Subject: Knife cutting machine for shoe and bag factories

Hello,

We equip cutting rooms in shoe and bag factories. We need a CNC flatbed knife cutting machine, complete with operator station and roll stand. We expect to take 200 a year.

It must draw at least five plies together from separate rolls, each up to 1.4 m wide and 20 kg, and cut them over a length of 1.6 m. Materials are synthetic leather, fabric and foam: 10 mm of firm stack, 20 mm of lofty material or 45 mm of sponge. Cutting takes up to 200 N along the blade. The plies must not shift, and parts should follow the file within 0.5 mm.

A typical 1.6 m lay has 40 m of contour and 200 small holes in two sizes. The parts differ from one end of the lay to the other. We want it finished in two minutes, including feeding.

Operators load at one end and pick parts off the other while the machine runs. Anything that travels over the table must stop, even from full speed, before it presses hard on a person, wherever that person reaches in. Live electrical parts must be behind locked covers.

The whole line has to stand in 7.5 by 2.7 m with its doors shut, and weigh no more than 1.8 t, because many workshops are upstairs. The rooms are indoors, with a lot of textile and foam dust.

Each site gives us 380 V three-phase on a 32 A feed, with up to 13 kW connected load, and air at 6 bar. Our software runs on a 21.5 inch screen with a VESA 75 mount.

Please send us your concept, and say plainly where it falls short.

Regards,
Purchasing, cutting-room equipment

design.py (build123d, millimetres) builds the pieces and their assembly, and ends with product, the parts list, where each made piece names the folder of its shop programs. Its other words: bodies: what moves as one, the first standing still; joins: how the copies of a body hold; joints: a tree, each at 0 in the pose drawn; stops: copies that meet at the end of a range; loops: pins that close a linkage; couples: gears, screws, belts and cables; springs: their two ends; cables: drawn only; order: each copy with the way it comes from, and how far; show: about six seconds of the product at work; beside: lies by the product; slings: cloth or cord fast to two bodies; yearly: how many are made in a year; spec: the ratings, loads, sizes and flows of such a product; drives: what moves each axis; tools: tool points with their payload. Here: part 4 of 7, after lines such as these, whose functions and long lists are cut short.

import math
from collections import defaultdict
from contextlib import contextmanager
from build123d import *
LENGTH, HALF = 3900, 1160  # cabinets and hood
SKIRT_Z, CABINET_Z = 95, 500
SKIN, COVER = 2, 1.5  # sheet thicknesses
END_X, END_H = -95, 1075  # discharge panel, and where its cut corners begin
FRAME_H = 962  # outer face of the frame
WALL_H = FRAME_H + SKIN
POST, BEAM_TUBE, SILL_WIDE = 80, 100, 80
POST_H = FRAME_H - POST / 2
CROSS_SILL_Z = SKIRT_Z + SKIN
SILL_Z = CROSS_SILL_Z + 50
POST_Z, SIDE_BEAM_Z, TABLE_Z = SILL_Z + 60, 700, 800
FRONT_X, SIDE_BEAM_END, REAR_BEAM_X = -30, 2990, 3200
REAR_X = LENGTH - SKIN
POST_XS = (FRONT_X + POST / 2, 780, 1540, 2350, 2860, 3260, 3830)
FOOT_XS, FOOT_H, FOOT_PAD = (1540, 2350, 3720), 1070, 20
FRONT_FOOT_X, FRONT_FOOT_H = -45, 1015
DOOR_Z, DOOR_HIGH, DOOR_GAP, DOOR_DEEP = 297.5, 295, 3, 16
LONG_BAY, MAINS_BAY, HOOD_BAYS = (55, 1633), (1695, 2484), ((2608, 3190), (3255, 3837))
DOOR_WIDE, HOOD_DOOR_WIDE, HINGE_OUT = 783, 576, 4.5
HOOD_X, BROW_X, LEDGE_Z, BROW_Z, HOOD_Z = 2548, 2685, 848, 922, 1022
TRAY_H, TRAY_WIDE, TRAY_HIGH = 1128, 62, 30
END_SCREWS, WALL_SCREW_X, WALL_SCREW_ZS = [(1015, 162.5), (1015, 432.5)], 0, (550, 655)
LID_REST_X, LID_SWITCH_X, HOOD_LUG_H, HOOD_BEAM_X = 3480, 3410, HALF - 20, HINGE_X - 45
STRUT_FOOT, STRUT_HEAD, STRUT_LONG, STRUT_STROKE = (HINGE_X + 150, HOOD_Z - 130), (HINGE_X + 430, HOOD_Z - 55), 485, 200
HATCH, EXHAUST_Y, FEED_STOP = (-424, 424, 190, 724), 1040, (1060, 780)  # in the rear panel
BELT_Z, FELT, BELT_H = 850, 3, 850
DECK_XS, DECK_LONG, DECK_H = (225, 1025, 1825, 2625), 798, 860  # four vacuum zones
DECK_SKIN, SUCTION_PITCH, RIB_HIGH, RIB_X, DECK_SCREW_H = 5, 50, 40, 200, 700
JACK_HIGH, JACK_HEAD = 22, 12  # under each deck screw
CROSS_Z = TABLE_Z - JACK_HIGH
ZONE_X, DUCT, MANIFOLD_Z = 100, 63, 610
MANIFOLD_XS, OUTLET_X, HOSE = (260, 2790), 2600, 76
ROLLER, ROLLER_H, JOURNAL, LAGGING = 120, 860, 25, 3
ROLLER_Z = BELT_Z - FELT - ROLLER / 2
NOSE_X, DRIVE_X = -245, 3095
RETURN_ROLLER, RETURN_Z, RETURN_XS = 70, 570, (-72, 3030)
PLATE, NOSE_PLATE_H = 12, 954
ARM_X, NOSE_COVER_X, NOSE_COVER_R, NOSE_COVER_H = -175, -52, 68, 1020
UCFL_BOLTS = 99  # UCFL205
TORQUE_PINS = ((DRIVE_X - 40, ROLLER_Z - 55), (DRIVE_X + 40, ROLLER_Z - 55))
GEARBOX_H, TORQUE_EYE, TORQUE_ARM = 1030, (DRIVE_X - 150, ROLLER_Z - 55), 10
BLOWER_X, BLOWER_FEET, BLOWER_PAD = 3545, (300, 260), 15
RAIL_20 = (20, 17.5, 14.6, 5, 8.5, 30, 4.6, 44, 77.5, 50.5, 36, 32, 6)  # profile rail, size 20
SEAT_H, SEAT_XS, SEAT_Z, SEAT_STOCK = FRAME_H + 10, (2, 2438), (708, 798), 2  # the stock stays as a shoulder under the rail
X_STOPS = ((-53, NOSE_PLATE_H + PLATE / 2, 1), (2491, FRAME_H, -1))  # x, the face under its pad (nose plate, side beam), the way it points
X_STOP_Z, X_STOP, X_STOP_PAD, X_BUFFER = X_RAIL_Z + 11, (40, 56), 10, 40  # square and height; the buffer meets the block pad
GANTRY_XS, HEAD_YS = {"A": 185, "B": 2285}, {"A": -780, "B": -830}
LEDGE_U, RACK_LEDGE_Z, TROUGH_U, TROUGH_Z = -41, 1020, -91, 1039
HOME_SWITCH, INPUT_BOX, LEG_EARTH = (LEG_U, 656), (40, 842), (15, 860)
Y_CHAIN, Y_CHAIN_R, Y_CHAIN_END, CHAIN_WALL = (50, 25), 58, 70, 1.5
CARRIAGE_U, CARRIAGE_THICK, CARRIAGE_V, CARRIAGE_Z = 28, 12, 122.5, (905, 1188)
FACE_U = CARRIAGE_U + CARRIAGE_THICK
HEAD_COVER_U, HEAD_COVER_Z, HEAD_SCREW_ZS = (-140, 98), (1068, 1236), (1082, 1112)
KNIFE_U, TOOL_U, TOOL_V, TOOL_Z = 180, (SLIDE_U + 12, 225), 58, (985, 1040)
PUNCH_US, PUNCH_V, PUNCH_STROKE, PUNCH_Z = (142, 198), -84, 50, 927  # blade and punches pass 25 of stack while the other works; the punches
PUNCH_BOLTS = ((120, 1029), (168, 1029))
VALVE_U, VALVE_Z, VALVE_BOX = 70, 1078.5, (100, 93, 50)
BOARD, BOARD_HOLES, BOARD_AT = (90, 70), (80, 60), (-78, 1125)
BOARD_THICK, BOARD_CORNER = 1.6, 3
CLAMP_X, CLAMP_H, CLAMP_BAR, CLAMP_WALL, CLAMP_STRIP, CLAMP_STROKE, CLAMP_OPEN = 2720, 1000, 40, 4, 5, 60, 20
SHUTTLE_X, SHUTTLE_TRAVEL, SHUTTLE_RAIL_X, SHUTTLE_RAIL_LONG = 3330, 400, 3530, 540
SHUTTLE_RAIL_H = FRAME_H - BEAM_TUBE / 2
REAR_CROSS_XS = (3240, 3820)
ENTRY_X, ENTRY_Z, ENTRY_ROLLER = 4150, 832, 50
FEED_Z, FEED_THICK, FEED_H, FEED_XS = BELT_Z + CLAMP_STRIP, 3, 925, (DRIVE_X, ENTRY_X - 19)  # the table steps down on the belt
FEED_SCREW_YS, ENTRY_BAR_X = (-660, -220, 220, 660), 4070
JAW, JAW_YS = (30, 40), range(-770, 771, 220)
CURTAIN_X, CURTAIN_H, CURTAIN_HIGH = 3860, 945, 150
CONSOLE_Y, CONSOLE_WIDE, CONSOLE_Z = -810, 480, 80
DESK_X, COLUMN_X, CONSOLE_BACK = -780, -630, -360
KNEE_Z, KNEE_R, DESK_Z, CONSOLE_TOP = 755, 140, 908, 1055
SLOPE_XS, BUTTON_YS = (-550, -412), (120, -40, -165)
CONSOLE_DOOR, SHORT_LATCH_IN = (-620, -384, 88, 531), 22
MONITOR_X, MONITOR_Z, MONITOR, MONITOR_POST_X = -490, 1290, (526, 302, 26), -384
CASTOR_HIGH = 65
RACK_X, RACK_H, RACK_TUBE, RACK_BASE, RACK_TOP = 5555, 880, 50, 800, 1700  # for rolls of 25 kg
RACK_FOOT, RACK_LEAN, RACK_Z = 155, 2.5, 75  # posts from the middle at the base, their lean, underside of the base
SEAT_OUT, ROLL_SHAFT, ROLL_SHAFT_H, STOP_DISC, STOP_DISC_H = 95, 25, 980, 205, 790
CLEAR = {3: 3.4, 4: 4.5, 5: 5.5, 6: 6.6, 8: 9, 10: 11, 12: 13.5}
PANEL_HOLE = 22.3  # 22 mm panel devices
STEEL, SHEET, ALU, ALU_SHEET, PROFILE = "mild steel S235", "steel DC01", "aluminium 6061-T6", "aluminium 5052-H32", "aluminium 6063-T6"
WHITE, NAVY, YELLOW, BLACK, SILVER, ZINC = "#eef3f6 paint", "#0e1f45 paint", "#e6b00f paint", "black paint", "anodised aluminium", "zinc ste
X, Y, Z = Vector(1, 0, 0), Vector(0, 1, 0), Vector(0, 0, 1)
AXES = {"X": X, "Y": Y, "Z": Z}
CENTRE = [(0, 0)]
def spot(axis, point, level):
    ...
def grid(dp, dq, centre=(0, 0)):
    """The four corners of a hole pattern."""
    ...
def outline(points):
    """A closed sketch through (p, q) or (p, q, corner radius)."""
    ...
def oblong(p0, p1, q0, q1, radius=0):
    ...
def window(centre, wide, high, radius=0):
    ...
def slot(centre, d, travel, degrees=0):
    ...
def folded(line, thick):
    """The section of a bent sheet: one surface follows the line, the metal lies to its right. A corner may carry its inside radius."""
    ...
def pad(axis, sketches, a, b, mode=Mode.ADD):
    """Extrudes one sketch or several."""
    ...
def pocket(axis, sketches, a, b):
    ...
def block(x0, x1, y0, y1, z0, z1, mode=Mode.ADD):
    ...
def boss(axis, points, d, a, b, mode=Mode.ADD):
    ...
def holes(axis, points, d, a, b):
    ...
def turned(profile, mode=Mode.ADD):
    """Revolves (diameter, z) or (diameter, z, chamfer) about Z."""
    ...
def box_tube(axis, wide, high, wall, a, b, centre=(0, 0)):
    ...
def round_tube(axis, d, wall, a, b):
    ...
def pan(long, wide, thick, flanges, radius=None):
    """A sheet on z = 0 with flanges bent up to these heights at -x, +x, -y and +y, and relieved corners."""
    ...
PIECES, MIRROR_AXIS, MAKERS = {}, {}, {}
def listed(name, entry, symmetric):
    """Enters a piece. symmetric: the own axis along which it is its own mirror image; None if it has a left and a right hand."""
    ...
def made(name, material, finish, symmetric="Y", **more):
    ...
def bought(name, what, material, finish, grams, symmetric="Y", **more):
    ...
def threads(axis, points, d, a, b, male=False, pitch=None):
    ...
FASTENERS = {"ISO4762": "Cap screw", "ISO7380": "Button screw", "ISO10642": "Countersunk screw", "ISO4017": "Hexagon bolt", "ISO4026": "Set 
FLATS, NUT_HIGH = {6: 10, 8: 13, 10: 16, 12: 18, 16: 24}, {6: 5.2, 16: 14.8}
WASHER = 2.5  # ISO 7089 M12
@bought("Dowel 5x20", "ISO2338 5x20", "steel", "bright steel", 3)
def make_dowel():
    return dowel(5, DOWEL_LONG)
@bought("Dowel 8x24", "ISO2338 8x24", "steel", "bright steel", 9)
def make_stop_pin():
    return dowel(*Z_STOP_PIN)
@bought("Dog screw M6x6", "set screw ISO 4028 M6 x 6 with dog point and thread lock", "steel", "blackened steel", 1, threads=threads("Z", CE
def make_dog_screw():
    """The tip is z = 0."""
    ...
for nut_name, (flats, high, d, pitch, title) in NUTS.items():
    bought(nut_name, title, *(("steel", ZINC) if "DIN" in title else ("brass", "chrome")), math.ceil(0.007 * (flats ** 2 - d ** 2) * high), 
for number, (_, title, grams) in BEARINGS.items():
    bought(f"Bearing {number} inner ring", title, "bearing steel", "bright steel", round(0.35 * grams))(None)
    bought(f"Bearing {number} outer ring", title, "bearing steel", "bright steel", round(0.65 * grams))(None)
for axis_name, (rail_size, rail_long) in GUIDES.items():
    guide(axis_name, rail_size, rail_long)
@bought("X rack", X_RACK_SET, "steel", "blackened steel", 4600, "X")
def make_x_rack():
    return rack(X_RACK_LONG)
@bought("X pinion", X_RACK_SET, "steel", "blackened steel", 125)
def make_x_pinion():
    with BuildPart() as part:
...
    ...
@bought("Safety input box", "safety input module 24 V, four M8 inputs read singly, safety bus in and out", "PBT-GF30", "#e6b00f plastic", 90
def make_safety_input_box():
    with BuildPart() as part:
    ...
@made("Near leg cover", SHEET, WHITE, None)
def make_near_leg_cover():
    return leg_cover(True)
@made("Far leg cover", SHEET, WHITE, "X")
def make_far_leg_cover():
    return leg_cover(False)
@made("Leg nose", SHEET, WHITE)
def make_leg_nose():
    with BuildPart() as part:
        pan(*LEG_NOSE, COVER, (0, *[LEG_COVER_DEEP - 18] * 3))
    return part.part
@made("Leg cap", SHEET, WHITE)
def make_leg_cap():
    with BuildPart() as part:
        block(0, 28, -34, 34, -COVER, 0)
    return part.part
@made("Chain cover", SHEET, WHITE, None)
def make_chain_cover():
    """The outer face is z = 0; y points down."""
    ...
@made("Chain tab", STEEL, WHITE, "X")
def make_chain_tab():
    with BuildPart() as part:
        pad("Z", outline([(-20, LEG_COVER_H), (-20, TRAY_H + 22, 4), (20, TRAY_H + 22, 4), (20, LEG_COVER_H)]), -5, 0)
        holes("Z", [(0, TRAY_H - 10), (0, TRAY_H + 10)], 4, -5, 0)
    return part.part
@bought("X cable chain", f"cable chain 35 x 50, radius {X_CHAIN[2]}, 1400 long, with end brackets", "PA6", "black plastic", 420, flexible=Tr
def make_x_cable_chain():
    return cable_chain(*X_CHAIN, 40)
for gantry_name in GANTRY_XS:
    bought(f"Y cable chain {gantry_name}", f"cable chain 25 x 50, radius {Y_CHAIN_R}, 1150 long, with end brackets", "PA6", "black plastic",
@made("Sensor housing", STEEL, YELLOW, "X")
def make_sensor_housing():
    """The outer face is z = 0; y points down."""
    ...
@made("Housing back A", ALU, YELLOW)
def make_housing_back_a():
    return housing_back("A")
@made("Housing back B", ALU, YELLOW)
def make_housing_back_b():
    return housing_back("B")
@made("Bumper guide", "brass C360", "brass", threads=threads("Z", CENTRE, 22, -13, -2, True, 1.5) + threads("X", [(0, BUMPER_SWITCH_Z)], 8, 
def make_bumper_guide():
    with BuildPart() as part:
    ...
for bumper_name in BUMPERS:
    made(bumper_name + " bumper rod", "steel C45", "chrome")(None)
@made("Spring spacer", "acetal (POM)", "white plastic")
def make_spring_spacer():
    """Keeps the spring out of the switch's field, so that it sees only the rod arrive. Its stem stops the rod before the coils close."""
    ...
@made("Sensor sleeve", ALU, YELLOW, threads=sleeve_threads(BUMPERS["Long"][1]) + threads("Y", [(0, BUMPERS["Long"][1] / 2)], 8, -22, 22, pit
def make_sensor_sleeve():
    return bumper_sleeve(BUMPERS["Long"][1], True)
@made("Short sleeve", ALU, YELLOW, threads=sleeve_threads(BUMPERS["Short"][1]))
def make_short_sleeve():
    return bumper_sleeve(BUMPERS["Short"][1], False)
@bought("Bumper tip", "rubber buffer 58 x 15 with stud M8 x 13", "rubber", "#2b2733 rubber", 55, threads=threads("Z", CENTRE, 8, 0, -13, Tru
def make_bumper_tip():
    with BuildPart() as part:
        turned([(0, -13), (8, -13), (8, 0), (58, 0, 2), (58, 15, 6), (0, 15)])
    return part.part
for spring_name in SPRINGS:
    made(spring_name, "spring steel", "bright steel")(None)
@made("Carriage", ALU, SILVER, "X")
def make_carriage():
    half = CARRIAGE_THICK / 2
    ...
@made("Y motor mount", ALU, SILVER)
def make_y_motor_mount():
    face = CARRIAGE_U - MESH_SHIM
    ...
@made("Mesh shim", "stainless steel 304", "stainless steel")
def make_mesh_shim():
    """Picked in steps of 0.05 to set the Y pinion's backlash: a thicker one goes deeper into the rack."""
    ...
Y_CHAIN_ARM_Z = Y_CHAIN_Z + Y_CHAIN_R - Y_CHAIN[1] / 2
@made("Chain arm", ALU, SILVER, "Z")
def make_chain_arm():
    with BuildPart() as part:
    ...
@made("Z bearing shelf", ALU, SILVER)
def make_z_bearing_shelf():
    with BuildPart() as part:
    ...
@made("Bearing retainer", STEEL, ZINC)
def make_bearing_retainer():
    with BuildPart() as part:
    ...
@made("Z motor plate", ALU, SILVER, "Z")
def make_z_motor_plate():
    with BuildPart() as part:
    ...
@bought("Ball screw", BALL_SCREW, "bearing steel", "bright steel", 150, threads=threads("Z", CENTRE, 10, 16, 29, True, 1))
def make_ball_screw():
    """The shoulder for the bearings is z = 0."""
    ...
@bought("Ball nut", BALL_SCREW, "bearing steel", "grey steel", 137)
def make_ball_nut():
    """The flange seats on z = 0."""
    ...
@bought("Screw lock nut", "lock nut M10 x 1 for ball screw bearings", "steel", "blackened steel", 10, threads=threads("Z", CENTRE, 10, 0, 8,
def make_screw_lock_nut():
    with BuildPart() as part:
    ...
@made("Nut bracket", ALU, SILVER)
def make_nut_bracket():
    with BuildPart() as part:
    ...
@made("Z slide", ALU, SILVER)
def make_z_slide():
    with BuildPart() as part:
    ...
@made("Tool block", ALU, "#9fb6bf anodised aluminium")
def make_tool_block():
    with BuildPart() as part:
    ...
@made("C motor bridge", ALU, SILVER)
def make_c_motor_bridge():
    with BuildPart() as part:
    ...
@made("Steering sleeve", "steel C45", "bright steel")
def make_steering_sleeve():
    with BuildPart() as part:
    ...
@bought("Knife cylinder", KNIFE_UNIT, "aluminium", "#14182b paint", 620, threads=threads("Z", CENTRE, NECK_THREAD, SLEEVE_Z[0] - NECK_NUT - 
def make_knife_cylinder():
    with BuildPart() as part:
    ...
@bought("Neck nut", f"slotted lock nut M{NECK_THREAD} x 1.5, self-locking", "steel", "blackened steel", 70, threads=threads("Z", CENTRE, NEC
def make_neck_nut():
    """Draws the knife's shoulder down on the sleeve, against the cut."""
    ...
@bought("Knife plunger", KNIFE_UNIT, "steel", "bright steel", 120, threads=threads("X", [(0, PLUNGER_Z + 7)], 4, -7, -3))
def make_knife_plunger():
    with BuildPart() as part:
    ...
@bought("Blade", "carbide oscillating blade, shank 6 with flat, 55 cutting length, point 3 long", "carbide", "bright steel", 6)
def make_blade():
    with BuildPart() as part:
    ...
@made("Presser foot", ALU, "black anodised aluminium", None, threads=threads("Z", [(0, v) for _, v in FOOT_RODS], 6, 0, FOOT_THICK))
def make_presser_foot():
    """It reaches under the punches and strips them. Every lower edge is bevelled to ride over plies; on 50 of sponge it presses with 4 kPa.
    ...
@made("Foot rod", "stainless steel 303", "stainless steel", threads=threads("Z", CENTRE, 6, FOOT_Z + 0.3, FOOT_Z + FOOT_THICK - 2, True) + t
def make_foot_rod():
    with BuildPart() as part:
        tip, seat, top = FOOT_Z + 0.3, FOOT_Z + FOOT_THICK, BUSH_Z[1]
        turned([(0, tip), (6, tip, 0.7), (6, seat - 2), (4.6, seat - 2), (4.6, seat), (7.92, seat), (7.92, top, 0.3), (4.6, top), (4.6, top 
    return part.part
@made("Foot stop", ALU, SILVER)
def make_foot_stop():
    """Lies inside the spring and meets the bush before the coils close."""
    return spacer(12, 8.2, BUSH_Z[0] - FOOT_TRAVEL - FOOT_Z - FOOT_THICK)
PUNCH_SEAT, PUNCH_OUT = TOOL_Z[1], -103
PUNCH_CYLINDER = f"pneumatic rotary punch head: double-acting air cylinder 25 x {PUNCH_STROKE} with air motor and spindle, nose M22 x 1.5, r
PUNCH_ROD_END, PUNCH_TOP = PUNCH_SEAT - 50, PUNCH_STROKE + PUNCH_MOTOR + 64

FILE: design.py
@made("Punch holder", ALU, "#9fb6bf anodised aluminium", "Z")
def make_punch_holder():
    with BuildPart() as part:
        pad("Z", outline([(PUNCH_BOLTS[0][0] - 9, -TOOL_V), (PUNCH_BOLTS[0][0] - 9, PUNCH_OUT, 3), (PUNCH_US[1] + 20, PUNCH_OUT, 16), (PUNCH_US[1] + 20, -TOOL_V, 3)]), -11, 11)
        holes("Z", [(u, PUNCH_V) for u in PUNCH_US], 22, -11, 11)
        holes("Y", [(u, 0) for u, _ in PUNCH_BOLTS], CLEAR[6], PUNCH_OUT, -TOOL_V)
    return part.part


@bought("Punch cylinder", PUNCH_CYLINDER, "stainless steel", "stainless steel", 260, threads=threads("Z", CENTRE, 22, 0, -22, True, 1.5))
def make_punch_cylinder():
    """The shoulder is z = 0."""
    with BuildPart() as part:
        top = PUNCH_TOP
        turned([(12.1, -22), (22, -22, 1), (22, 0), (30, 0), (30, 17), (26.5, 17), (26.5, top - 17), (30, top - 17), (30, top, 1), (12, top), (12, top + 14), (0, top + 14), (0, top - 27), (25, top - 27), (25, 17), (12.1, 17)])
        boss("X", [(0, 9)], 11, 12, 28)  # push-in fitting; the other one stands on top, and feeds the motor too
    return part.part


@bought("Punch piston", PUNCH_CYLINDER, "stainless steel", "chrome", 130)
def make_punch_piston():
    """The motor lies in the piston."""
    with BuildPart() as part:
        low, high = 17 + PUNCH_STROKE, PUNCH_TOP - 27
        turned([(7.1, -27), (12, -27, 0.5), (12, low), (24.9, low), (24.9, high), (0, high), (0, high - 8), (16.1, high - 8), (16.1, low + 8), (7.1, low + 8)])
    return part.part


@bought("Punch spindle", PUNCH_CYLINDER, "steel", "bright steel", 95, threads=threads("Z", CENTRE, 10, -28, -50, True, 1.25))
def make_punch_spindle():
    with BuildPart() as part:
        low, high = 25.05 + PUNCH_STROKE, PUNCH_TOP - 35.05
        turned([(0, -50), (10, -50, 0.8), (10, -27.05), (7, -27.05), (7, low), (16, low), (16, high), (0, high)])
    return part.part


CHUCK_Z = (PUNCH_ROD_END - 16, PUNCH_ROD_END + 15)


@made("Punch chuck", "stainless steel 303", "stainless steel")
def make_punch_chuck():
    """Locked on the spindle with thread lock; the punch's shank bears on the spindle's end."""
    with BuildPart() as part:
        low, high = CHUCK_Z
        turned([(8, low), (20, low, 1), (20, high, 1), (10, high), (10, PUNCH_ROD_END - 2), (8.75, PUNCH_ROD_END - 2), (8.75, PUNCH_ROD_END - 6), (8, PUNCH_ROD_END - 6)])
        holes("X", [(0, low + 6)], 5, 0, 10)
    return part.part


HOLLOW_PUNCHES = {"Hollow punch": 4, "Small hollow punch": 3}
for punch_name, punch_size in HOLLOW_PUNCHES.items():
    bought(punch_name, f"hollow punch {punch_size} mm, 36 working length, shank 8 with flat, hardened, side ejection", "tool steel", "bright steel", 10)(None)


def make_hollow_punch(name):
    """It is slim, and its outlet lies clear, above 25 of stack and the foot."""
    size = HOLLOW_PUNCHES[name]
    with BuildPart() as part:
        turned([(size, PUNCH_Z), (size + 0.1, PUNCH_Z), (size + 1, PUNCH_Z + 3), (size + 1, PUNCH_Z + 36), (7.98, PUNCH_Z + 39), (7.98, PUNCH_ROD_END, 0.5), (0, PUNCH_ROD_END), (0, PUNCH_Z + 45), (size, PUNCH_Z + 45)])
        holes("X", [(0, PUNCH_Z + 42)], 4.4, -5, 0)
        block(3.5, 4, -4, 4, CHUCK_Z[0] + 2, CHUCK_Z[0] + 10, Mode.SUBTRACT)
    return part.part

HEAD_COVER_MID, HEAD_COVER_V = sum(HEAD_COVER_U) / 2, CARRIAGE_V + COVER
HEAD_LAMP, TUBE_HOLE = (70, 1203), (62, -40)


@made("Head cover", SHEET, WHITE, None)
def make_head_cover():
    """Upside down: the top is z = 0, and +y is the near side."""
    (back, front), (low, top), side = HEAD_COVER_U, HEAD_COVER_Z, HEAD_COVER_V
    with BuildPart() as part:
        pan(front - back, 2 * side, COVER, (top - low, 86, top - low, top - low))
        pocket("Y", oblong(FACE_U + 18 - HEAD_COVER_MID, front - HEAD_COVER_MID, top - VALVE_Z - VALVE_BOX[1] / 2, top), -side, side)  # behind the valves
        pocket("Y", oblong(TROUGH_U - 28 - HEAD_COVER_MID, TROUGH_U + 28 - HEAD_COVER_MID, top - Y_CHAIN_ARM_Z - Y_CHAIN[1] - 3, top, 4), -side, 0)  # the chain comes in
        holes("Y", [(CARRIAGE_U + CARRIAGE_THICK / 2 - HEAD_COVER_MID, top - z) for z in HEAD_SCREW_ZS], CLEAR[4], -side, side)
        holes("Y", [(HEAD_LAMP[0] - HEAD_COVER_MID, top - HEAD_LAMP[1])], PANEL_HOLE, 0, side)
        holes("Z", [(TUBE_HOLE[0] - HEAD_COVER_MID, -TUBE_HOLE[1])], 40, 0, COVER)
    return part.part


VALVE_V = -HEAD_COVER_V - 4
VALVE_BOLTS = [(VALVE_U + 14, VALVE_Z + dz) for dz in (-26, 26)]
VALVE_COVER_BOLTS = [(VALVE_U + 14, VALVE_Z + dz) for dz in (-12, 12)]


@made("Valve plate", ALU, "grey paint")
def make_valve_plate():
    with BuildPart() as part:
        pad("Y", window((VALVE_U, VALVE_Z), VALVE_BOX[0] - 4, VALVE_BOX[1], 3), -2, 2)
        holes("Y", [(CARRIAGE_U + CARRIAGE_THICK / 2, z) for z in HEAD_SCREW_ZS], CLEAR[4], -2, 2)
        holes("Y", VALVE_BOLTS, 4, -2, 2)
    return part.part


VALVE_DEEP = VALVE_BOX[2] - 4 - COVER


@bought("Head valves", "valve island, three 5/2 solenoid valves 24 V 1 W, 700 l/min", "aluminium", "black plastic", 380, threads=threads("Z", [(0, -12), (0, 12)], 4, VALVE_DEEP, VALVE_DEEP - 10))
def make_head_valves():
    with BuildPart() as part:
        block(-28, 28, -32, 32, 0, 16)
        pad("Z", [window((x, 0), 16, 40 if x == 0 else 64) for x in (-19, 0, 19)], 16, VALVE_DEEP)
        holes("Z", [(0, -26), (0, 26)], CLEAR[4], 0, 16)
        holes("Z", [(0, -12), (0, 12)], 4, VALVE_DEEP - 10, VALVE_DEEP)
    return part.part


@made("Valve cover", SHEET, "#8d8d96 paint")
def make_valve_cover():
    with BuildPart() as part:
        pan(*VALVE_BOX[:2], COVER, (VALVE_BOX[2], VALVE_BOX[2], 0, 0))
        holes("Z", [(u - VALVE_U, z - VALVE_Z) for u, z in VALVE_COVER_BOLTS], CLEAR[4], 0, COVER)
    return part.part


# ================================================================ console
CONSOLE_IN = CONSOLE_WIDE / 2 - SKIN
CASTOR_SPOTS = [(x, y) for x in (-690, -280) for y in (-225, 225)]
PC_BOLTS = grid(0, 250, (-490, 30))[:2]
PANEL_SLOPE = math.atan2(CONSOLE_TOP - DESK_Z, SLOPE_XS[1] - SLOPE_XS[0])
PANEL_MID = (sum(SLOPE_XS) / 2, (DESK_Z + CONSOLE_TOP) / 2)
KEY_SWITCH, DESK_HANDLE = (-737, 862), [(0, 816), (0, 868)]
CONSOLE_DOOR_SIZE = (CONSOLE_DOOR[1] - CONSOLE_DOOR[0] - 2 * DOOR_GAP, CONSOLE_DOOR[3] - CONSOLE_DOOR[2] - 2 * DOOR_GAP)
CONSOLE_FAN = (-24, 138)
VESA = grid(75, 75, (0, MONITOR_Z - 40))  # VESA 75
MONITOR_BACK, MONITOR_POST_Z = MONITOR_X + MONITOR[2], MONITOR_Z + 122
CONSOLE_INLET, MONITOR_CABLE_Y, POST_STAY_Z = (-400, 190), -50, CONSOLE_TOP - 200


@made("Console base", STEEL, WHITE)
def make_console_base():
    with BuildPart() as part:
        pad("Z", oblong(-720, -245, -260, 260, 12), CASTOR_HIGH, CONSOLE_Z)
        holes("Z", [(-910, 0)], 540, CASTOR_HIGH, CONSOLE_Z)  # room for the feet
        holes("Z", CASTOR_SPOTS, 10, CASTOR_HIGH, CONSOLE_Z)
        holes("Z", PC_BOLTS, 6, CASTOR_HIGH, CONSOLE_Z)
        holes("Z", [CONSOLE_INLET], 40, CASTOR_HIGH, CONSOLE_Z)
    return part.part


def console_side(near):
    with BuildPart() as part:
        corners = [(COLUMN_X, CONSOLE_Z), (CONSOLE_BACK, CONSOLE_Z), (CONSOLE_BACK, CONSOLE_TOP), (SLOPE_XS[1], CONSOLE_TOP, 4), (SLOPE_XS[0], DESK_Z, 2), (DESK_X, DESK_Z, 4), (DESK_X, KNEE_Z), (COLUMN_X, KNEE_Z, KNEE_R)]
        pad("Y", outline(corners), -SKIN / 2, SKIN / 2)
        if near:
            pocket("Y", oblong(*CONSOLE_DOOR, 2), -SKIN, SKIN)
            holes("Y", [KEY_SWITCH], PANEL_HOLE, -SKIN, SKIN)
    return part.part


@made("Console near side", SHEET, WHITE)
def make_console_near_side():
    return console_side(True)


@made("Console far side", SHEET, WHITE)
def make_console_far_side():
    return console_side(False)


@made("Console front", SHEET, WHITE)
def make_console_front():
    with BuildPart() as part:
        pad("Y", folded([(COLUMN_X, CONSOLE_Z), (COLUMN_X, KNEE_Z, KNEE_R), (DESK_X + SKIN, KNEE_Z)], SKIN), -CONSOLE_IN, CONSOLE_IN)
    return part.part


def on_panel(y):
    return Plane((PANEL_MID[0], y, PANEL_MID[1]), z_dir=(-math.sin(PANEL_SLOPE), 0, math.cos(PANEL_SLOPE)))


@made("Console desk", SHEET, WHITE)
def make_console_desk():
    with BuildPart() as part:
        pad("Y", folded([(DESK_X, KNEE_Z), (DESK_X, DESK_Z), (SLOPE_XS[0], DESK_Z), (SLOPE_XS[1], CONSOLE_TOP), (CONSOLE_BACK, CONSOLE_TOP)], SKIN), -CONSOLE_IN, CONSOLE_IN)
        with Locations(*[on_panel(y) for y in BUTTON_YS]):
            Cylinder(PANEL_HOLE / 2, 4 * SKIN, mode=Mode.SUBTRACT)
        holes("X", DESK_HANDLE, CLEAR[4], DESK_X, DESK_X + SKIN)
        holes("Z", [(MONITOR_POST_X, 0)], 32.4, CONSOLE_TOP - SKIN, CONSOLE_TOP)
        holes("Z", [(MONITOR_POST_X, MONITOR_CABLE_Y)], 22, CONSOLE_TOP - SKIN, CONSOLE_TOP)  # the monitor's cable
    return part.part


@made("Console back", SHEET, WHITE)
def make_console_back():
    with BuildPart() as part:
        block(CONSOLE_BACK - SKIN, CONSOLE_BACK, -CONSOLE_IN, CONSOLE_IN, CONSOLE_Z, CONSOLE_TOP - SKIN)
    return part.part


@made("Console door", SHEET, WHITE)
def make_console_door():
    return door(*CONSOLE_DOOR_SIZE, fan=(CONSOLE_FAN[0], -CONSOLE_FAN[1]), latch_in=SHORT_LATCH_IN)


@bought("Desk handle", "pull handle 68 x 22, two M4 brass inserts", "ABS", "#35d6b0 plastic", 14, threads=threads("X", DESK_HANDLE, 4, 0, -7))
def make_desk_handle():
    with BuildPart() as part:
        pad("X", slot((0, (DESK_HANDLE[0][1] + DESK_HANDLE[1][1]) / 2), 22, 48, 90), -10, 0)
        holes("X", DESK_HANDLE, 4, -7, 0)
    return part.part


@made("Monitor post", STEEL, BLACK)
def make_monitor_post():
    with BuildPart() as part:
        round_tube("Z", 32, 2, POST_STAY_Z - 10, MONITOR_POST_Z)
    return part.part


@made("Post stay", STEEL, WHITE)
def make_post_stay():
    with BuildPart() as part:
        pad("Z", outline([(-24, -24, 12), (CONSOLE_BACK - SKIN - MONITOR_POST_X, -36), (CONSOLE_BACK - SKIN - MONITOR_POST_X, 36), (-24, 24, 12)]), 0, 4)
        holes("Z", CENTRE, 32.4, 0, 4)
    return part.part


@made("Console keeper", SHEET, WHITE, "Z")
def make_console_keeper():
    with BuildPart() as part:
        block(COLUMN_X + SKIN, CONSOLE_DOOR[0] + DOOR_GAP + KEEPER_LAP, 0, SKIN, -20, 20)
    return part.part


@made("Monitor arm", STEEL, BLACK)
def make_monitor_arm():
    with BuildPart() as part:
        pad("Z", outline([(MONITOR_BACK + 4 - MONITOR_POST_X, -12), (-38, -12, 10), (-22, -28, 10), (28, -28, 20), (28, 28, 20), (-22, 28, 10), (-38, 12, 10), (MONITOR_BACK + 4 - MONITOR_POST_X, 12)]), -6, 6)
        holes("Z", CENTRE, 32.4, -6, 6)
    return part.part


@made("Monitor plate", STEEL, BLACK)
def make_monitor_plate():
    with BuildPart() as part:
        pad("X", window((0, MONITOR_Z - 40), 95, 95, 8), MONITOR_BACK, MONITOR_BACK + 4)
        holes("X", VESA, CLEAR[4], MONITOR_BACK, MONITOR_BACK + 4)
    return part.part


SCREEN = "LCD monitor 21.5 inch, 24 V 20 W, VESA 75"


@bought("Monitor case", SCREEN, "ABS", "white plastic", 1700, threads=threads("X", VESA, 4, MONITOR_BACK, MONITOR_BACK - 9))
def make_monitor_case():
    with BuildPart() as part:
        pad("X", window((0, MONITOR_Z), *MONITOR[:2], 6), MONITOR_X, MONITOR_BACK)
        pocket("X", window((0, MONITOR_Z + 4), MONITOR[0] - 47, MONITOR[1] - 31), MONITOR_X, MONITOR_X + 5)
        holes("X", VESA, 4, MONITOR_BACK - 9, MONITOR_BACK)
    return part.part


@bought("Monitor screen", SCREEN, "glass", "#5c7884 plastic", 1100)
def make_monitor_screen():
    with BuildPart() as part:
        pad("X", window((0, MONITOR_Z + 4), MONITOR[0] - 50, MONITOR[1] - 34), MONITOR_X + 1, MONITOR_X + 5)
    return part.part


@bought("Computer", "fanless industrial PC 24 V 60 W, Ethernet", "aluminium", "black paint", 3200)
def make_computer():
    with BuildPart() as part:
        block(-90, 90, -135, 135, 0, 3)
        block(-90, 90, -112, 112, 3, 70)
        pocket("X", [window((y, 70), 5, 20) for y in range(-100, 101, 10)], -90, 90)
        holes("Z", [(0, -125), (0, 125)], CLEAR[6], 0, 3)
    return part.part


@bought("Keyboard", "compact keyboard, wireless", "ABS", "#77838f plastic", 350)
def make_keyboard():
    with BuildPart() as part:
        pad("Z", window((0, 0), 120, 285, 6), 0, 7)
        pad("Z", [window((x, y), 16, 16) for x in range(-38, 39, 19) for y in range(-114, 115, 19)], 7, 9)
    return part.part


@bought("Mouse", "computer mouse, wireless", "ABS", "black plastic", 90)
def make_mouse():
    with BuildPart() as part:
        with BuildSketch(Plane.XZ):
            with BuildLine():
                ThreePointArc((-60, 4), (-8, 34), (60, 8))
                Polyline((60, 8), (60, 0), (-60, 0), (-60, 4))
            make_face()
        extrude(amount=32, both=True)
        pad("Z", slot((0, 0), 62, 56), 0, 40, Mode.INTERSECT)
    return part.part


# ================================================================ roll rack
RACK_SILL, RACK_TAN = RACK_Z + RACK_TUBE, math.tan(math.radians(RACK_LEAN))
RACK_CASTOR_X, RACK_HEAD = RACK_BASE / 2 - 30, RACK_FOOT - (RACK_TOP - RACK_SILL) * RACK_TAN + 35


def rack_post_x(z):
    """From the rack's middle to the middle of a post."""
    return RACK_FOOT - (z - RACK_SILL) * RACK_TAN


@made("Rack base", STEEL, WHITE)
def make_rack_base():
    with BuildPart() as part:
        box_tube("X", RACK_TUBE, RACK_TUBE, 2, -RACK_BASE / 2, RACK_BASE / 2, (0, RACK_Z + RACK_TUBE / 2))
        holes("Z", [(-RACK_CASTOR_X, 0), (RACK_CASTOR_X, 0)], 12.5, RACK_Z, RACK_Z + 2)
    return part.part


@made("Castor pad", STEEL, WHITE)
def make_castor_pad():
    with BuildPart() as part:
        block(-20, 20, -20, 20, CASTOR_HIGH, RACK_Z)
        holes("Z", CENTRE, 10, CASTOR_HIGH, RACK_Z)
    return part.part


@made("Rack post", STEEL, WHITE)
def make_rack_post():
    """Along its own axis, with both ends cut level."""
    length = (RACK_TOP - RACK_SILL) / math.cos(math.radians(RACK_LEAN))
    with BuildPart() as part:
        box_tube("Z", RACK_TUBE, RACK_TUBE, 2, -10, length + 10)
        pad("Y", outline([(x, z + x * RACK_TAN) for x, z in ((-30, 0), (30, 0), (30, length), (-30, length))]), -30, 30, Mode.INTERSECT)
    return part.part


@made("Rack head", STEEL, WHITE)
def make_rack_head():
    with BuildPart() as part:
        box_tube("X", RACK_TUBE, RACK_TUBE, 2, -RACK_HEAD, RACK_HEAD, (0, RACK_TOP + RACK_TUBE / 2))
    return part.part


@made("Rack tie", STEEL, WHITE)
def make_rack_tie():
    with BuildPart() as part:
        box_tube("Y", RACK_TUBE, RACK_TUBE, 2, RACK_TUBE / 2 - RACK_H, RACK_H - RACK_TUBE / 2)
    return part.part


@made("Shaft seat", STEEL, WHITE)
def make_shaft_seat():
    """The shaft's axis is the origin; the post lies toward -x."""
    with BuildPart() as part:
        pad("Y", outline([(-SEAT_OUT - 15, -60, 4), (-SEAT_OUT + 20, -60, 4), (30, -28, 10), (30, 22, 4), (-SEAT_OUT - 15, 22, 4)]), -2.5, 2.5)
        pocket("Y", slot((0, 20.25), ROLL_SHAFT + 0.5, 40, 90), -2.5, 2.5)
    return part.part


@made("Roll shaft", "stainless steel 304", "stainless steel")
def make_roll_shaft():
    with BuildPart() as part:
        round_tube("Y", ROLL_SHAFT, 3, -ROLL_SHAFT_H, ROLL_SHAFT_H)
    return part.part


COLLAR = 4


@made("Shaft collar", "stainless steel 304", "stainless steel")
def make_shaft_collar():
    """Two straddle the near seat; rolls go on from the far end."""
    return flat_ring(ROLL_SHAFT + 0.4, 45, COLLAR)


@made("Stop disc", SHEET, "#173a55 paint")
def make_stop_disc():
    with BuildPart() as part:
        round_tube("Z", STOP_DISC, (STOP_DISC - ROLL_SHAFT - 1) / 2, -3, 0)
    return part.part


@made("Disc hub", STEEL, "#173a55 paint")
def make_disc_hub():
    with BuildPart() as part:
        turned([(ROLL_SHAFT + 0.4, 0), (50, 0), (50, 40, 2), (ROLL_SHAFT + 0.4, 40)])
        holes("X", [(0, 25)], 8, 0, 25)
    return part.part


@bought("Clamp knob", "star knob 32 with stud M8 x 20", "PA6", "black plastic", 22, threads=threads("Z", CENTRE, 8, 0, -20, True))
def make_clamp_knob():
    return star_knob(8, 20, 32)


# ================================================================ placing and order of assembly
PLACES, BODIES = defaultdict(list), defaultdict(list, frame=[])
ORDER, JOINS, JOINTS, LOOPS, STOPS, COUPLES, DRIVES, TOOLS, COILS, SLINGS, CABLES, BESIDE = ([] for _ in range(12))
BENCHES = [ORDER]


def step(names, way, travel=300, **more):
    """Puts copies in, from that way."""
    BENCHES[-1].append({"put": names if isinstance(names, list) else [names], "from": way, "travel": travel, **more})


def lay(copy, how):
    """Belts and chains bend into place."""
    # A toothed belt is slipped over its pulleys, and a chain is laid in its tray
    BENCHES[-1].append({"put": [copy], "in_place": how})


@contextmanager
def group(name, way, travel=300, **more):
    """What is built on a bench, and goes in as one."""
    BENCHES.append([])
    yield
    steps = BENCHES.pop()
    BENCHES[-1].append({"group": name, "steps": steps})
    step("@" + name, way, travel, **more)


def join(how, copy, *others):
    JOINS.extend([copy, other, how] for other in others)

class Station:
    """A local frame on a body. It may be mirrored in x and y, so that one layout serves both sides and both gantries."""

    def __init__(self, body="frame", origin=(0, 0, 0), sx=1, sy=1):
        self.body, self.origin, self.sx, self.sy = body, Vector(origin), sx, sy

    def way(self, v):
        v = Vector(v)
        return Vector(v.X * self.sx, v.Y * self.sy, v.Z)

    def point(self, p):
        return self.origin + self.way(p)

    def on(self, body=None, at=(0, 0, 0), sx=1, sy=1):
        return Station(body or self.body, self.point(at), self.sx * sx, self.sy * sy)

    def put(self, name, at=(0, 0, 0), z=Z, x=None):
        """Places a copy with its own z and x along these ways, and gives its name."""
        x = self.way((X if abs(Vector(z).X) < 0.9 else Y) if x is None else x)
        z, mirrored, axis = self.way(z), self.sx * self.sy < 0, MIRROR_AXIS[name]
        if axis is None:
            name += " left" if mirrored else " right"
        elif mirrored:
            x, z = -x if axis == "X" else x, -z if axis == "Z" else z
        PLACES[name].append(Plane(self.point(at), x, z).location)
        BODIES[self.body].append(f"{name}-{len(PLACES[name])}")
        return BODIES[self.body][-1]

    def fit(self, name, way, at=(0, 0, 0), z=Z, x=None, travel=300, weld=(), path=()):
        copy = self.put(name, at, z, x)
        step(copy, self.way(way), travel, **{"path": [self.way(move) for move in path]} if path else {})
        join("weld", copy, *weld)
        return copy

    def fit_all(self, name, way, spots, z=Z, x=None, travel=100, **more):
        names = [self.put(name, p, z, x) for p in spots]
        step(names, self.way(way), travel, **more)
        return names

    def screws(self, standard, d, length, axis, points, level, side=1, travel=None, locked=None, **more):
        """Screws that bear at that level, with their heads toward that side of the axis. On what moves, all but the covers' are locked unless it says otherwise."""
        if locked is None:
            locked = self.body != "frame" and standard != "ISO7380"
        name = f"{FASTENERS[standard]} M{d}x{length}" + " with thread lock" * locked
        listed(name, {"bought": f"{standard} M{d}x{length}"}, "Y")(None)
        return self.fit_all(name, AXES[axis] * side, [spot(axis, p, level) for p in points], AXES[axis] * side, travel=travel or length + 2, **more)

    def rail_screws(self, size, axis, points, seat, blocks, along):
        """The blocks are pushed aside for the screws that lie under them."""
        level, reach, aside, under = seat + size[1] - size[4], size[8] / 2 + 6, {}, []
        for copy in blocks:
            name, number = copy.rsplit("-", 1)
            for p in points:
                gap = self.point(spot(axis, p, seat)) - PLACES[name][int(number) - 1].position
                if gap.length < reach:
                    aside[copy] = gap - along * math.copysign(reach, gap.dot(along) + 0.01)
                    under.append(p)
        self.screws("ISO4762", size[3], 16, axis, [p for p in points if p not in under], level)
        if under:
            self.screws("ISO4762", size[3], 16, axis, under, level, aside=aside)

    def nuts(self, standard, d, axis, points, level, side=1):
        name = f"{FASTENERS[standard]} M{d}"
        listed(name, {"bought": f"{standard} M{d}"}, "Y")(None)
        return self.fit_all(name, AXES[axis] * side, [spot(axis, p, level) for p in points], AXES[axis] * side, travel=25)

    def set_screw(self, d, length, tip, way):
        name = f"Set screw M{d}x{length}" + " with thread lock" * (self.body != "frame")
        listed(name, {"bought": f"ISO4026 M{d}x{length}"}, "Y")(None)
        return self.fit(name, way, Vector(tip) + Vector(way) * length, way, Z if abs(Vector(way).Z) < 0.5 else X, travel=length + 8)

    def unit(self, moving, names, way, at, z=Z, x=None, travel=200, **more):
        """A bought unit: its first piece on this body, its second on the moving one."""
        pair = [self.put(names[0], at, z, x), moving.put(names[1], at, z, x)]
        step(pair, self.way(way), travel, **more)
        return pair

    def bearing(self, moving, number, way, at, housing, z=Z):
        """Presses it into the housing, and gives its inner ring."""
        outer, inner = self.unit(moving, (f"Bearing {number} outer ring", f"Bearing {number} inner ring"), way, at, z, travel=100)
        join("press", outer, housing)
        return inner

    def servo(self, moving, name, way, at, z=Z, x=None):
        return self.unit(moving, (name + " case", name + " shaft"), way, at, z, x)

    def joint(self, name, kind, at, axis, **more):
        """Gives the station of the body that the joint moves."""
        JOINTS.append({"name": name, "type": kind, "on": self.body, "moves": name, "at": self.point(at), "axis": axis, **more})
        return self.on(name)

    def dowels(self, axis, points, level, holder):
        """Pressed in flush with that level, and standing out on the other side."""
        join("press", holder, *self.fit_all("Dowel 5x20", -AXES[axis], [spot(axis, p, level) for p in points], -AXES[axis], travel=30))

    def push_in(self, name, at, out, holder):
        # Grommets hold by a groove and plugs by their ribs
        join("press", self.fit(name, out, at, out, travel=20), holder)

    def panel_device(self, name, at, out, wall, then=()):
        """then: the nut's further way out."""
        copy = self.fit(name, out, at, out, travel=60)
        self.fit("Panel nut", -Vector(out), Vector(at) - Vector(out) * wall, -Vector(out), travel=45, path=then and [Vector(out) * -45, *then])
        return copy

    def valve_board(self, axis, centre, level, side, x):
        points = grid(*(BOARD_HOLES if axis == "Y" else BOARD_HOLES[::-1]), centre)
        self.fit_all("Board standoff", AXES[axis] * side, [spot(axis, p, level) for p in points], AXES[axis] * side, travel=20)
        self.fit("Valve board", AXES[axis] * side, spot(axis, centre, level + 10 * side), AXES[axis] * side, x, travel=60)
        self.screws("ISO4762", 3, 6, axis, points, level + (10 + BOARD_THICK) * side, side)


def drive(joint, by, rated, peak, speed, **more):
    DRIVES.append({"joint": joint, "by": by, "rated": rated, "peak": peak, "speed": speed, **more})


def stops(joint, *ends):
    STOPS.extend({"joint": joint, "at": at, "between": [a, b]} for at, a, b in ends)


def belt_stage(station, name, driven, driver, pulleys, at, z, x):
    belt = station.put(name, at, z, x)
    lay(belt, "wound")
    COUPLES.append({"follows": driver.body, "drive": driven.body, "between": pulleys, "belt": belt})


FRAME = Station()
SIDES = {"near": FRAME.on(sy=-1), "far": FRAME}  # in these, y is h
KEPT = defaultdict(dict)  # copies that later steps are joined to, by side
EXHAUST = (LENGTH - 35, EXHAUST_Y, BLOWER_Z + BLOWER_PORT[2])  # inner end of the spigot in the rear panel
REST_Z = LID_Z - 15


# ---------------------------------------------------------------- frame and skins
def weld_frame():
    sills = [FRAME.fit("Front sill", Z, (FRONT_FOOT_X, 0, CROSS_SILL_Z))] + [FRAME.fit("Cross sill", Z, (x, 0, CROSS_SILL_Z)) for x in FOOT_XS]
    for name, side in SIDES.items():
        kept = KEPT[name]
        kept["sills"], kept["sill"] = sills, side.fit("Long sill", Z, (0, POST_H, SILL_Z), weld=sills)
        posts = kept["posts"] = [side.fit("Post" if k else "Front post", Z, (x, POST_H, POST_Z), weld=[kept["sill"]]) for k, x in enumerate(POST_XS)]
        beam = kept["beam"] = side.fit("Side beam", Z, (0, FRAME_H - BEAM_TUBE / 2, TABLE_Z), weld=posts[:5])
        rear = kept["rear"] = side.fit("Rear beam", Z, (0, FRAME_H - BEAM_TUBE / 2, TABLE_Z), weld=posts[5:])
        arm = side.fit("Nose arm", -X, (0, POST_H, SIDE_BEAM_Z), weld=posts[:1])
        side.fit("Arm cap", -X, (ARM_X, POST_H, SIDE_BEAM_Z - POST / 2), -X, weld=[arm])
        cap = side.fit("Beam cap", -X, (FRONT_X, FRAME_H - BEAM_TUBE / 2, TABLE_Z - BEAM_TUBE / 2), -X, weld=[beam])
        nose = side.fit("Nose plate", Z, (0, NOSE_PLATE_H, 0), weld=[arm, cap])
        side.fit("Return bracket", -X, (0, RETURN_H + 4, 0), weld=[arm, posts[0]])
        bracket = side.fit("Take-up bracket", -Y, (0, RETURN_H + 4, 0), weld=[posts[4]])
        side.fit("Take-up lug", -Y, (RETURN_XS[1], RETURN_H - TAKE_UP_LUG / 2, TAKE_UP_Z), weld=[bracket])
        side.fit("Drive plate", Y, (0, FRAME_H + PLATE / 2, 0), weld=[beam, rear])
        side.fit("Clamp shelf", Y, (CLAMP_X, CLAMP_H, CYLINDER_TOP - CYLINDER_LONG), x=Y, weld=[beam])
        side.fit("Rail seat", Y, (0, SEAT_H - 5, 0), weld=[beam])
        for (x, face, way), holder in zip(X_STOPS, (nose, beam)):
            side.fit("Stop pad", Y, (x, face, X_STOP_Z), Y, X * way, travel=100, weld=[holder])
    both = lambda key: [KEPT[name][key] for name in SIDES]
    for dx in (-BLOWER_FEET[0] / 2, BLOWER_FEET[0] / 2):
        bearer = FRAME.fit("Blower bearer", Z, (BLOWER_X + dx, 0, POST_Z), weld=both("sill"))
        for sy in (-1, 1):
            FRAME.fit("Blower pad", Z, (BLOWER_X + dx, sy * BLOWER_FEET[1] / 2, POST_Z), weld=[bearer])
    for x in REAR_CROSS_XS:
        member = FRAME.fit("Rear cross member", Z, (x, 0, ACTUATOR_Z), weld=both("rear"))
        join("weld", member, *FRAME.fit_all("Table post", Z, [(x, y, 0) for y in FEED_SCREW_YS]))
    top, hung = MANIFOLD_Z + MANIFOLD[1] / 2, (1, 4, 6)
    members = [FRAME.fit("Cross member", Z, (x, 0, CROSS_Z), weld=both("beam")) for x in CROSS_XS]
    with group("manifold", -Z, 100):
        manifold = FRAME.fit("Manifold", Z, (sum(MANIFOLD_XS) / 2, 0, top), -Z)
        FRAME.fit("Manifold lid", -Z, (0, 0, top - MANIFOLD[1]), weld=[manifold])
        for x in DECK_XS:
            FRAME.fit("Zone spigot", Z, (x + ZONE_X, 0, top), weld=[manifold])
        FRAME.fit("Hose spigot", Y, (OUTLET_X, MANIFOLD[0] / 2, MANIFOLD_Z), Y, weld=[manifold])
        hangers = [FRAME.fit("Manifold hanger", Z, (CROSS_XS[k], 0, 0), weld=[manifold]) for k in hung]
    for hanger, k in zip(hangers, hung):
        join("weld", hanger, members[k])


def door_face(side, x, sx=1):
    """A station at the middle of a door's face, with y pointing in and the hinges toward -x."""
    return side.on(at=(x, HALF, DOOR_Z), sx=sx, sy=-1)


def weld_keeper(at, edge, out, wall):
    return at.fit("Door keeper", Y, edge + Y * SKIN, Y, out, weld=[wall], path=[Y * 5, -out * 60, -Y * 300])


def weld_skins():
    for name, side in SIDES.items():
        KEPT[name]["wall"] = side.fit("Side wall", Y, (0, FRAME_H + SKIN / 2, 0), weld=KEPT[name]["posts"][:4])
        KEPT[name]["cap"] = side.fit("Corner cap", Y, (0, 0, CABINET_Z - SKIN / 2), weld=KEPT[name]["posts"][:1])
        with group(name + " corner", -X):
            corner = KEPT[name]["corner"] = side.fit("Corner panel", -X, (0, 0, (SKIRT_Z + CABINET_Z) / 2), weld=[KEPT[name][key] for key in ("sill", "cap")])
            join("weld", corner, *side.fit_all("Panel lug", X, [spot("X", p, END_X + SKIN) for p in END_SCREWS], X))
    with group("rear panel", X):
        rear = FRAME.fit("Rear panel", X, (LENGTH, 0, 0), weld=[KEPT[name][key] for name in SIDES for key in ("sill", "rear")])
        join("weld", rear, *FRAME.fit_all("Panel lug", -X, [spot("X", p, REAR_X) for p in HATCH_SCREWS], -X))
        FRAME.fit("Hose spigot", X, EXHAUST, X, weld=[rear])
    for name, side in SIDES.items():
        kept = KEPT[name]
        wall = kept["wall"]
        if name == "near":
            for plate in GEAR_PLATES:
                for x, _ in gear_bolts(plate)[::2]:
                    side.fit("Gear rail", Y, (x, WALL_H + 6, DOOR_Z), weld=[wall])
            side.fit("Earth boss", Y, (EARTH_X, WALL_H, DOOR_Z), Y, weld=[wall])
            for x, way in zip(GANTRY_XS.values(), (1, -1)):
                side.fit("Home dog", Y, (x + way * HOME_SWITCH[0], WALL_H, HOME_SWITCH[1]), Y, weld=[wall])
        with group(name + " cabinet", side.way(Y)):
            cabinet_skin = kept["cabinet"] = FRAME.fit(name.title() + " cabinet", side.way(Y), weld=[wall, kept["corner"], kept["cap"], *kept["sills"][1:3]])
            if name == "near":
                join("weld", cabinet_skin, *side.fit_all("Chain anchor", -Z, [(x, TRAY_H, CABINET_Z - SKIN) for x in ANCHOR_XS], path=[-Z * 20, Y * 250]))
                FRAME.fit("Cabinet end", -X, weld=[cabinet_skin, wall])
        cheek = kept["cheek"] = side.fit("Hood cheek", Y, (0, CHEEK_H, 0), weld=[wall, cabinet_skin])
        with group(name + " hood side", side.way(Y)):
            hood = kept["hood"] = side.fit("Hood side", Y, (0, HALF - SKIN / 2, 0), weld=[cheek, cabinet_skin, rear])
            join("weld", hood, *side.fit_all("Panel lug", -Y, [(x, HALF - SKIN, z) for x, z in ACCESS_SCREWS], -Y))
        kept["keepers"] = [
            weld_keeper(door_face(side, LONG_DOOR_XS[0]), Vector(BUTTON_TURN_X, 0, -DOOR_TALL / 2), -Z, cabinet_skin),
            weld_keeper(door_face(side, sum(MAINS_BAY) / 2), X * (DOOR_WIDE / 2), X, cabinet_skin),
            *[weld_keeper(door_face(side, sum(span) / 2, sx), X * (HOOD_DOOR_WIDE / 2), X, hood) for span, sx in zip(HOOD_BAYS, (1, -1))],
        ]
        side.fit("Entry cheek", Z, (LENGTH, CHEEK_H, REAR_Z), (math.sin(SLOPE), 0, math.cos(SLOPE)), (math.cos(SLOPE), 0, -math.sin(SLOPE)), weld=[hood])
        for x, h in HOOD_SCREWS:
            side.fit("Hood lug", Z, (x, h, HOOD_Z - SKIN), weld=[hood])
        side.fit("Hood lug", Z, (LID_REST_X, HOOD_LUG_H, REST_Z), weld=[hood])
        side.fit("Strut pad", Z, spot("Y", STRUT_FOOT, HALF - SKIN), -Y, weld=[hood])
        if name == "near":
            side.fit("Switch lug", Z, (LID_SWITCH_X, HOOD_LUG_H, REST_Z), weld=[hood])
        side.fit("Trim", Z, ((HOOD_X + FRONT_X) / 2, 0, 0), weld=[kept["beam"]])
        kept["entry"] = side.fit("Entry bracket", X, (0, ROLLERS["Entry roller"][2] + 4, 0), weld=[rear])
        feet = [(FRONT_FOOT_X, FRONT_FOOT_H)] + [(x, FOOT_H) for x in FOOT_XS]
        kept["feet"] = feet
        for (x, h), sill in zip(feet, kept["sills"]):
            side.fit("Foot pad", -Z, (x, h, CROSS_SILL_Z), travel=60, weld=[sill])
    FRAME.fit("Entry bar", Z, (ENTRY_BAR_X, 0, FEED_UNDER), weld=[KEPT[name]["entry"] for name in SIDES])
    KEPT["near"]["tray"] = FRAME.fit("Chain tray", Z, (0, -TRAY_H, CABINET_Z), weld=[KEPT["near"]["cabinet"]])
    for name, side in SIDES.items():
        for x, h in KEPT[name]["feet"]:
            with group(f"foot {name} {x}", -Z, 60):
                side.fit("Levelling foot", Z, (x, h, 0))
                side.nuts("ISO4032", 16, "Z", [(x, h)], CROSS_SILL_Z - FOOT_PAD - NUT_HIGH[16])
                BENCHES[-1][-1]["travel"] = 70
        side.screws("ISO7380", 4, 8, "Y", [(WALL_SCREW_X, z) for z in WALL_SCREW_ZS], WALL_H)


# ---------------------------------------------------------------- vacuum and conveyor
def fit_blower():
    feet = grid(*BLOWER_FEET, (BLOWER_X, 0))
    FRAME.fit_all("Blower mount", Z, [(x, y, POST_Z + BLOWER_PAD) for x, y in feet])
    with group("blower", Z, 800):
        FRAME.fit("Blower", Z, (BLOWER_X, 0, BLOWER_Z))
        for name, side in (("Vacuum filter", -1), ("Silencer", 1)):
            FRAME.fit(name, Y, (BLOWER_X + side * BLOWER_PORT[0], BLOWER_PORT[1], BLOWER_Z + BLOWER_PORT[2]), Y)
    FRAME.screws("ISO4017", 8, 16, "Z", feet, BLOWER_Z + 6, locked=True)


def fit_main_roller(name, x, seat):
    """It is lowered into its slots with bearings and gearbox on. seat: where the bearings' flanges lie."""
    roller = FRAME.joint(name, "hinge", (x, 0, ROLLER_Z), Y)
    with group(name, Z, 600):
        tube = roller.fit("Roller tube", Z, (x, 0, ROLLER_Z))
        ends = [roller.on(at=(x, 0, ROLLER_Z), sy=sy) for sy in (-1, 1)]
        for end in ends:
            with group(f"{name} end {end.sy}", end.way(Y)):
                stub = end.fit("Drive stub" if name == "feed" and end.sy < 0 else "Roller stub", Y, z=Y)
                end.fit("Roller disc", -Y, (0, ROLLER_DISC_HS[0], 0), Y, travel=50, weld=[stub])
                end.fit("Roller disc", Y, (0, ROLLER_DISC_HS[1], 0), Y, weld=[stub, tube])
        lagging = roller.fit("Roller lagging", Y, (x, 0, ROLLER_Z), Y, travel=2000)
        join("glue", lagging, tube)
        for end in ends:
            FRAME.on(sy=end.sy).unit(roller.on(sy=end.sy), ("Flange bearing housing", "Flange bearing ring"), Y, (x, seat, ROLLER_Z), Y)
            end.set_screw(6, 6, (-JOURNAL / 2, seat + 31, 0), -X)
        if name == "feed":
            roller.fit("Key 8x7x50", X, (x + JOURNAL / 2 - 4, 45 - DRIVE_STUB_OUT, ROLLER_Z), X, Y, travel=30)
            with group("feed gearbox", -Y, 200):
                drive(name, FRAME.unit(roller, ("Feed gearbox case", "Feed gearbox output"), -Y, (x, -GEARBOX_H, ROLLER_Z), -Y, X), 50, 120, 380)
                with group("torque arm", Y, 50):
                    arm = FRAME.fit("Torque arm", Y, (0, -TORQUE_BUSH_H, 0))
                    join("press", arm, FRAME.fit("Torque bush", Y, spot("Y", TORQUE_EYE, -TORQUE_BUSH_H), Y, travel=30))
                FRAME.screws("ISO4762", 8, 25, "Y", TORQUE_PINS, TORQUE_ARM - GEARBOX_H, locked=True)
            roller.set_screw(6, 8, (x - JOURNAL / 2, TORQUE_ARM - 3 - GEARBOX_H, ROLLER_Z), -X)
    for side in SIDES.values():
        bolts = grid(UCFL_BOLTS, 0, (x, ROLLER_Z))[::2]
        side.nuts("ISO7089", 12, "Y", bolts, seat + 14)
        side.screws("ISO4017", 12, 30, "Y", bolts, seat + 14 + WASHER)
    return lagging


def fit_bought_roller(kind, name, x, z, way, **more):
    shell = FRAME.joint(name, "hinge", (x, 0, z), Y)
    return FRAME.unit(shell, (kind + " axle", kind + " shell"), way, (x, 0, z), travel=400, **more)[1]


def fit_conveyor():
    followers = []
    for name, x, path in zip(("front return roller", "rear return roller"), RETURN_XS, ([-X * 400], [X * 100, Z * 400])):
        followers.append((name, fit_bought_roller("Return roller", name, x, RETURN_Z, path[0].normalized(), path=path)))
        for side in SIDES.values():
            side.screws("ISO4017", 10, 25, "Y", [(x, RETURN_Z)], RETURN_H + 8)
    for side in SIDES.values():
        side.screws("ISO4017", 12, TAKE_UP_BOLT, "Z", [(RETURN_XS[1], RETURN_H - TAKE_UP_LUG / 2)], RETURN_Z + RETURN_AXLE / 2 + TAKE_UP_BOLT)
    followers.append(("nose roller", fit_main_roller("nose roller", NOSE_X, NOSE_PLATE_H + PLATE / 2)))
    driver = fit_main_roller("feed", DRIVE_X, FRAME_H + PLATE)
    SIDES["near"].fit("Torque spacer", -Z, spot("Y", TORQUE_EYE, FRAME_H + PLATE), Y, travel=100)
    SIDES["near"].screws("ISO4762", 8, 70, "Y", [TORQUE_EYE], TORQUE_BUSH_H + TORQUE_SLEEVE / 2, travel=250, locked=True)
    for x in DECK_XS:
        deck = FRAME.on(at=(x, 0, TABLE_Z))
        for dx, y in DECK_SCREWS:
            with group(f"deck jack {x + dx} {y}", Z, 40):
                deck.fit("Deck jack", Z, (dx, y, 0))
                deck.fit("Jack nut M10", -Z, (dx, y, -JACK_HIGH), travel=25)
        deck.fit("Zone valve", Z, (ZONE_X, 0, -60))
        deck.set_screw(6, 10, (ZONE_X + DUCT / 2, 0, -96), X)
        with group(f"deck {x}", Z):
            tray = deck.fit("Deck pan", Z)
            deck.fit("Deck spigot", -Z, (ZONE_X, 0, 0), weld=[tray])
            for dx in (-RIB_X, 0, RIB_X):
                deck.fit("Deck rib", Z, (dx, 0, SKIN), weld=[tray])
        join("glue", deck.fit("Deck skin", Z, (0, 0, DECK_TOP - TABLE_Z)), tray)  # a bead of sealant, which also shuts the pan's corners
        deck.screws("ISO10642", 5, 55, "Z", DECK_SCREWS, DECK_TOP - TABLE_Z)
    belt = FRAME.put("Cutting belt")
    lay(belt, "threaded")  # spliced on the machine
    COUPLES.extend({"follows": name, "drive": "feed", "between": [shell, driver], "belt": belt} for name, shell in followers)
    for name, side in SIDES.items():
        side.fit_all("Nose standoff", Y, [(x, NOSE_PLATE_H + PLATE / 2, z) for x, z in NOSE_STUDS], Y)
        with group("nose cover " + name, side.way(Y), 100):
            face = side.fit("Nose cover", Y, (0, NOSE_COVER_H - SKIN / 2, 0))
            side.fit("Nose rim", -Y, (0, FRAME_H + NOSE_RIM / 2, 0), weld=[face])
        side.screws("ISO7380", 6, 12, "Y", NOSE_STUDS, NOSE_COVER_H)


# ---------------------------------------------------------------- feeder
def fit_clamp_cylinders(base, name, x, level, fasten):
    """Two cylinders pull a bar down on the plies, which lie at that level."""
    bar, top = base.joint(name, "slide", (x, 0, level), Z, range=[-CLAMP_OPEN, CLAMP_STROKE - CLAMP_OPEN]), level - CYLINDER_DROP
    for sy in (-1, 1):
        pair = [base.on(sy=sy).put("Clamp cylinder body", (x, CLAMP_H, top), x=Y), bar.on(sy=sy).put("Clamp cylinder rod", (x, CLAMP_H, top + CLAMP_OPEN))]
        fasten(base.on(sy=sy), pair)
        drive(name, pair, 410, 410, 200)
    stops(name, (-CLAMP_OPEN, *pair), (CLAMP_STROKE - CLAMP_OPEN, *pair))
    return bar.on(at=(x, 0, level + CLAMP_STRIP + CLAMP_OPEN))


def fit_clamp_bar(bar, sole, ys):
    """bar: a station at the middle of its underside."""
    ends = [(0, -CLAMP_H), (0, CLAMP_H)]
    bar.fit_all("Rod extension", Z, [(*p, -ROD_EXTENSION) for p in ends])
    with group(bar.body + " bar", Z):
        tube = bar.fit("Clamp bar", Z)
        join("glue", tube, *bar.fit_all(sole, -Z, [(0, y, 0) for y in ys]))
        for sy in (-1, 1):
            bar.push_in("Clamp bar plug", (0, sy * CLAMP_HALF, CLAMP_BAR / 2), Y * sy, tube)
    bar.screws("ISO4762", 8, 40, "Z", ends, CLAMP_WALL, travel=80)


def fit_feeder():
    def on_shelf(side, pair):
        step(pair, Z)
        side.screws("ISO4762", 6, 20, "Z", grid(CYLINDER_BOLTS, CYLINDER_BOLTS, (CLAMP_X, CLAMP_H)), CYLINDER_TOP - CYLINDER_LONG - 8, -1)

    def under_shuttle(side, pair):
        step(pair, -Z, 150)
        side.screws("ISO10642", 6, 30, "Z", grid(CYLINDER_BOLTS, CYLINDER_BOLTS, (SHUTTLE_X, CLAMP_H)), BELT_Z)

    fit_clamp_bar(fit_clamp_cylinders(FRAME, "holding clamp", CLAMP_X, BELT_Z, on_shelf), "Clamp strip", [0])
    shuttle = FRAME.joint("shuttle", "slide", (SHUTTLE_X, 0, BELT_Z), X, range=[0, SHUTTLE_TRAVEL])
    for sy in (-1, 1):
        h = sy * SHUTTLE_RAIL_H
        pair = [FRAME.put("Shuttle rail", (SHUTTLE_RAIL_X, h, TABLE_Z)), shuttle.put("Shuttle block", (SHUTTLE_X, h, TABLE_Z))]
        step(pair, Z)
        FRAME.rail_screws(RAIL_20, "Z", [(x, h) for x, _ in SHUTTLE_RAIL_HOLES], TABLE_Z, pair[1:], X)
    actuator = [FRAME.put("Shuttle actuator body", (0, 0, ACTUATOR_Z)), shuttle.put("Shuttle actuator slider", (SHUTTLE_X, 0, ACTUATOR_Z))]
    step(actuator, Z)
    FRAME.screws("ISO4762", 5, 50, "Z", ACTUATOR_BOLTS, ACTUATOR_Z + 44)
    drive("shuttle", actuator, 340, 1000, 500)  # 0.64 N m x 2 pi x 0.85 / 10 mm; it is geared to the feed servo in the controller
    stops("shuttle", (0, *actuator), (SHUTTLE_TRAVEL, *actuator))
    bar = shuttle.fit("Shuttle bar", Z, (SHUTTLE_X, 0, BELT_Z))
    shuttle.screws("ISO4762", 5, 20, "Z", [(SHUTTLE_X + dx, y) for dx, y in SHUTTLE_BLOCK_BOLTS], BELT_Z - SHUTTLE_SINK[1])
    join("glue", bar, *shuttle.fit_all("Jaw pad", Z, [(SHUTTLE_X, y, FEED_Z) for y in JAW_YS]))
    clamp = fit_clamp_cylinders(shuttle, "shuttle clamp", SHUTTLE_X, FEED_Z, under_shuttle)
    for side in SIDES.values():
        side.fit("Light curtain", Z, (CURTAIN_X, SHUTTLE_RAIL_H, TABLE_Z))
        side.screws("ISO4762", 5, 10, "Z", [(x, SHUTTLE_RAIL_H) for x, _ in CURTAIN_BOLTS], TABLE_Z + 4)
        side.panel_device("Emergency stop", spot("X", FEED_STOP, LENGTH), X, SKIN, [-X * 90, Z * 400])
    FRAME.fit("Feed table", Z, (0, 0, FEED_Z))
    FRAME.screws("ISO10642", 4, 12, "Z", FEED_SCREWS, FEED_Z)
    fit_clamp_bar(clamp, "Jaw pad", JAW_YS)
    outside = ROLLERS["Entry roller"][2] + 8
    fit_bought_roller("Entry roller", "lower entry roller", ENTRY_X, ENTRY_Z, X)
    fit_bought_roller("Entry roller", "upper entry roller", ENTRY_X, ENTRY_TOP_Z, X)
    for side in SIDES.values():
        side.screws("ISO4017", 10, 25, "Y", [(ENTRY_X, ENTRY_Z)], outside)
        side.fit("Entry knob", Y, (ENTRY_X, outside, ENTRY_TOP_Z), Y, travel=40)
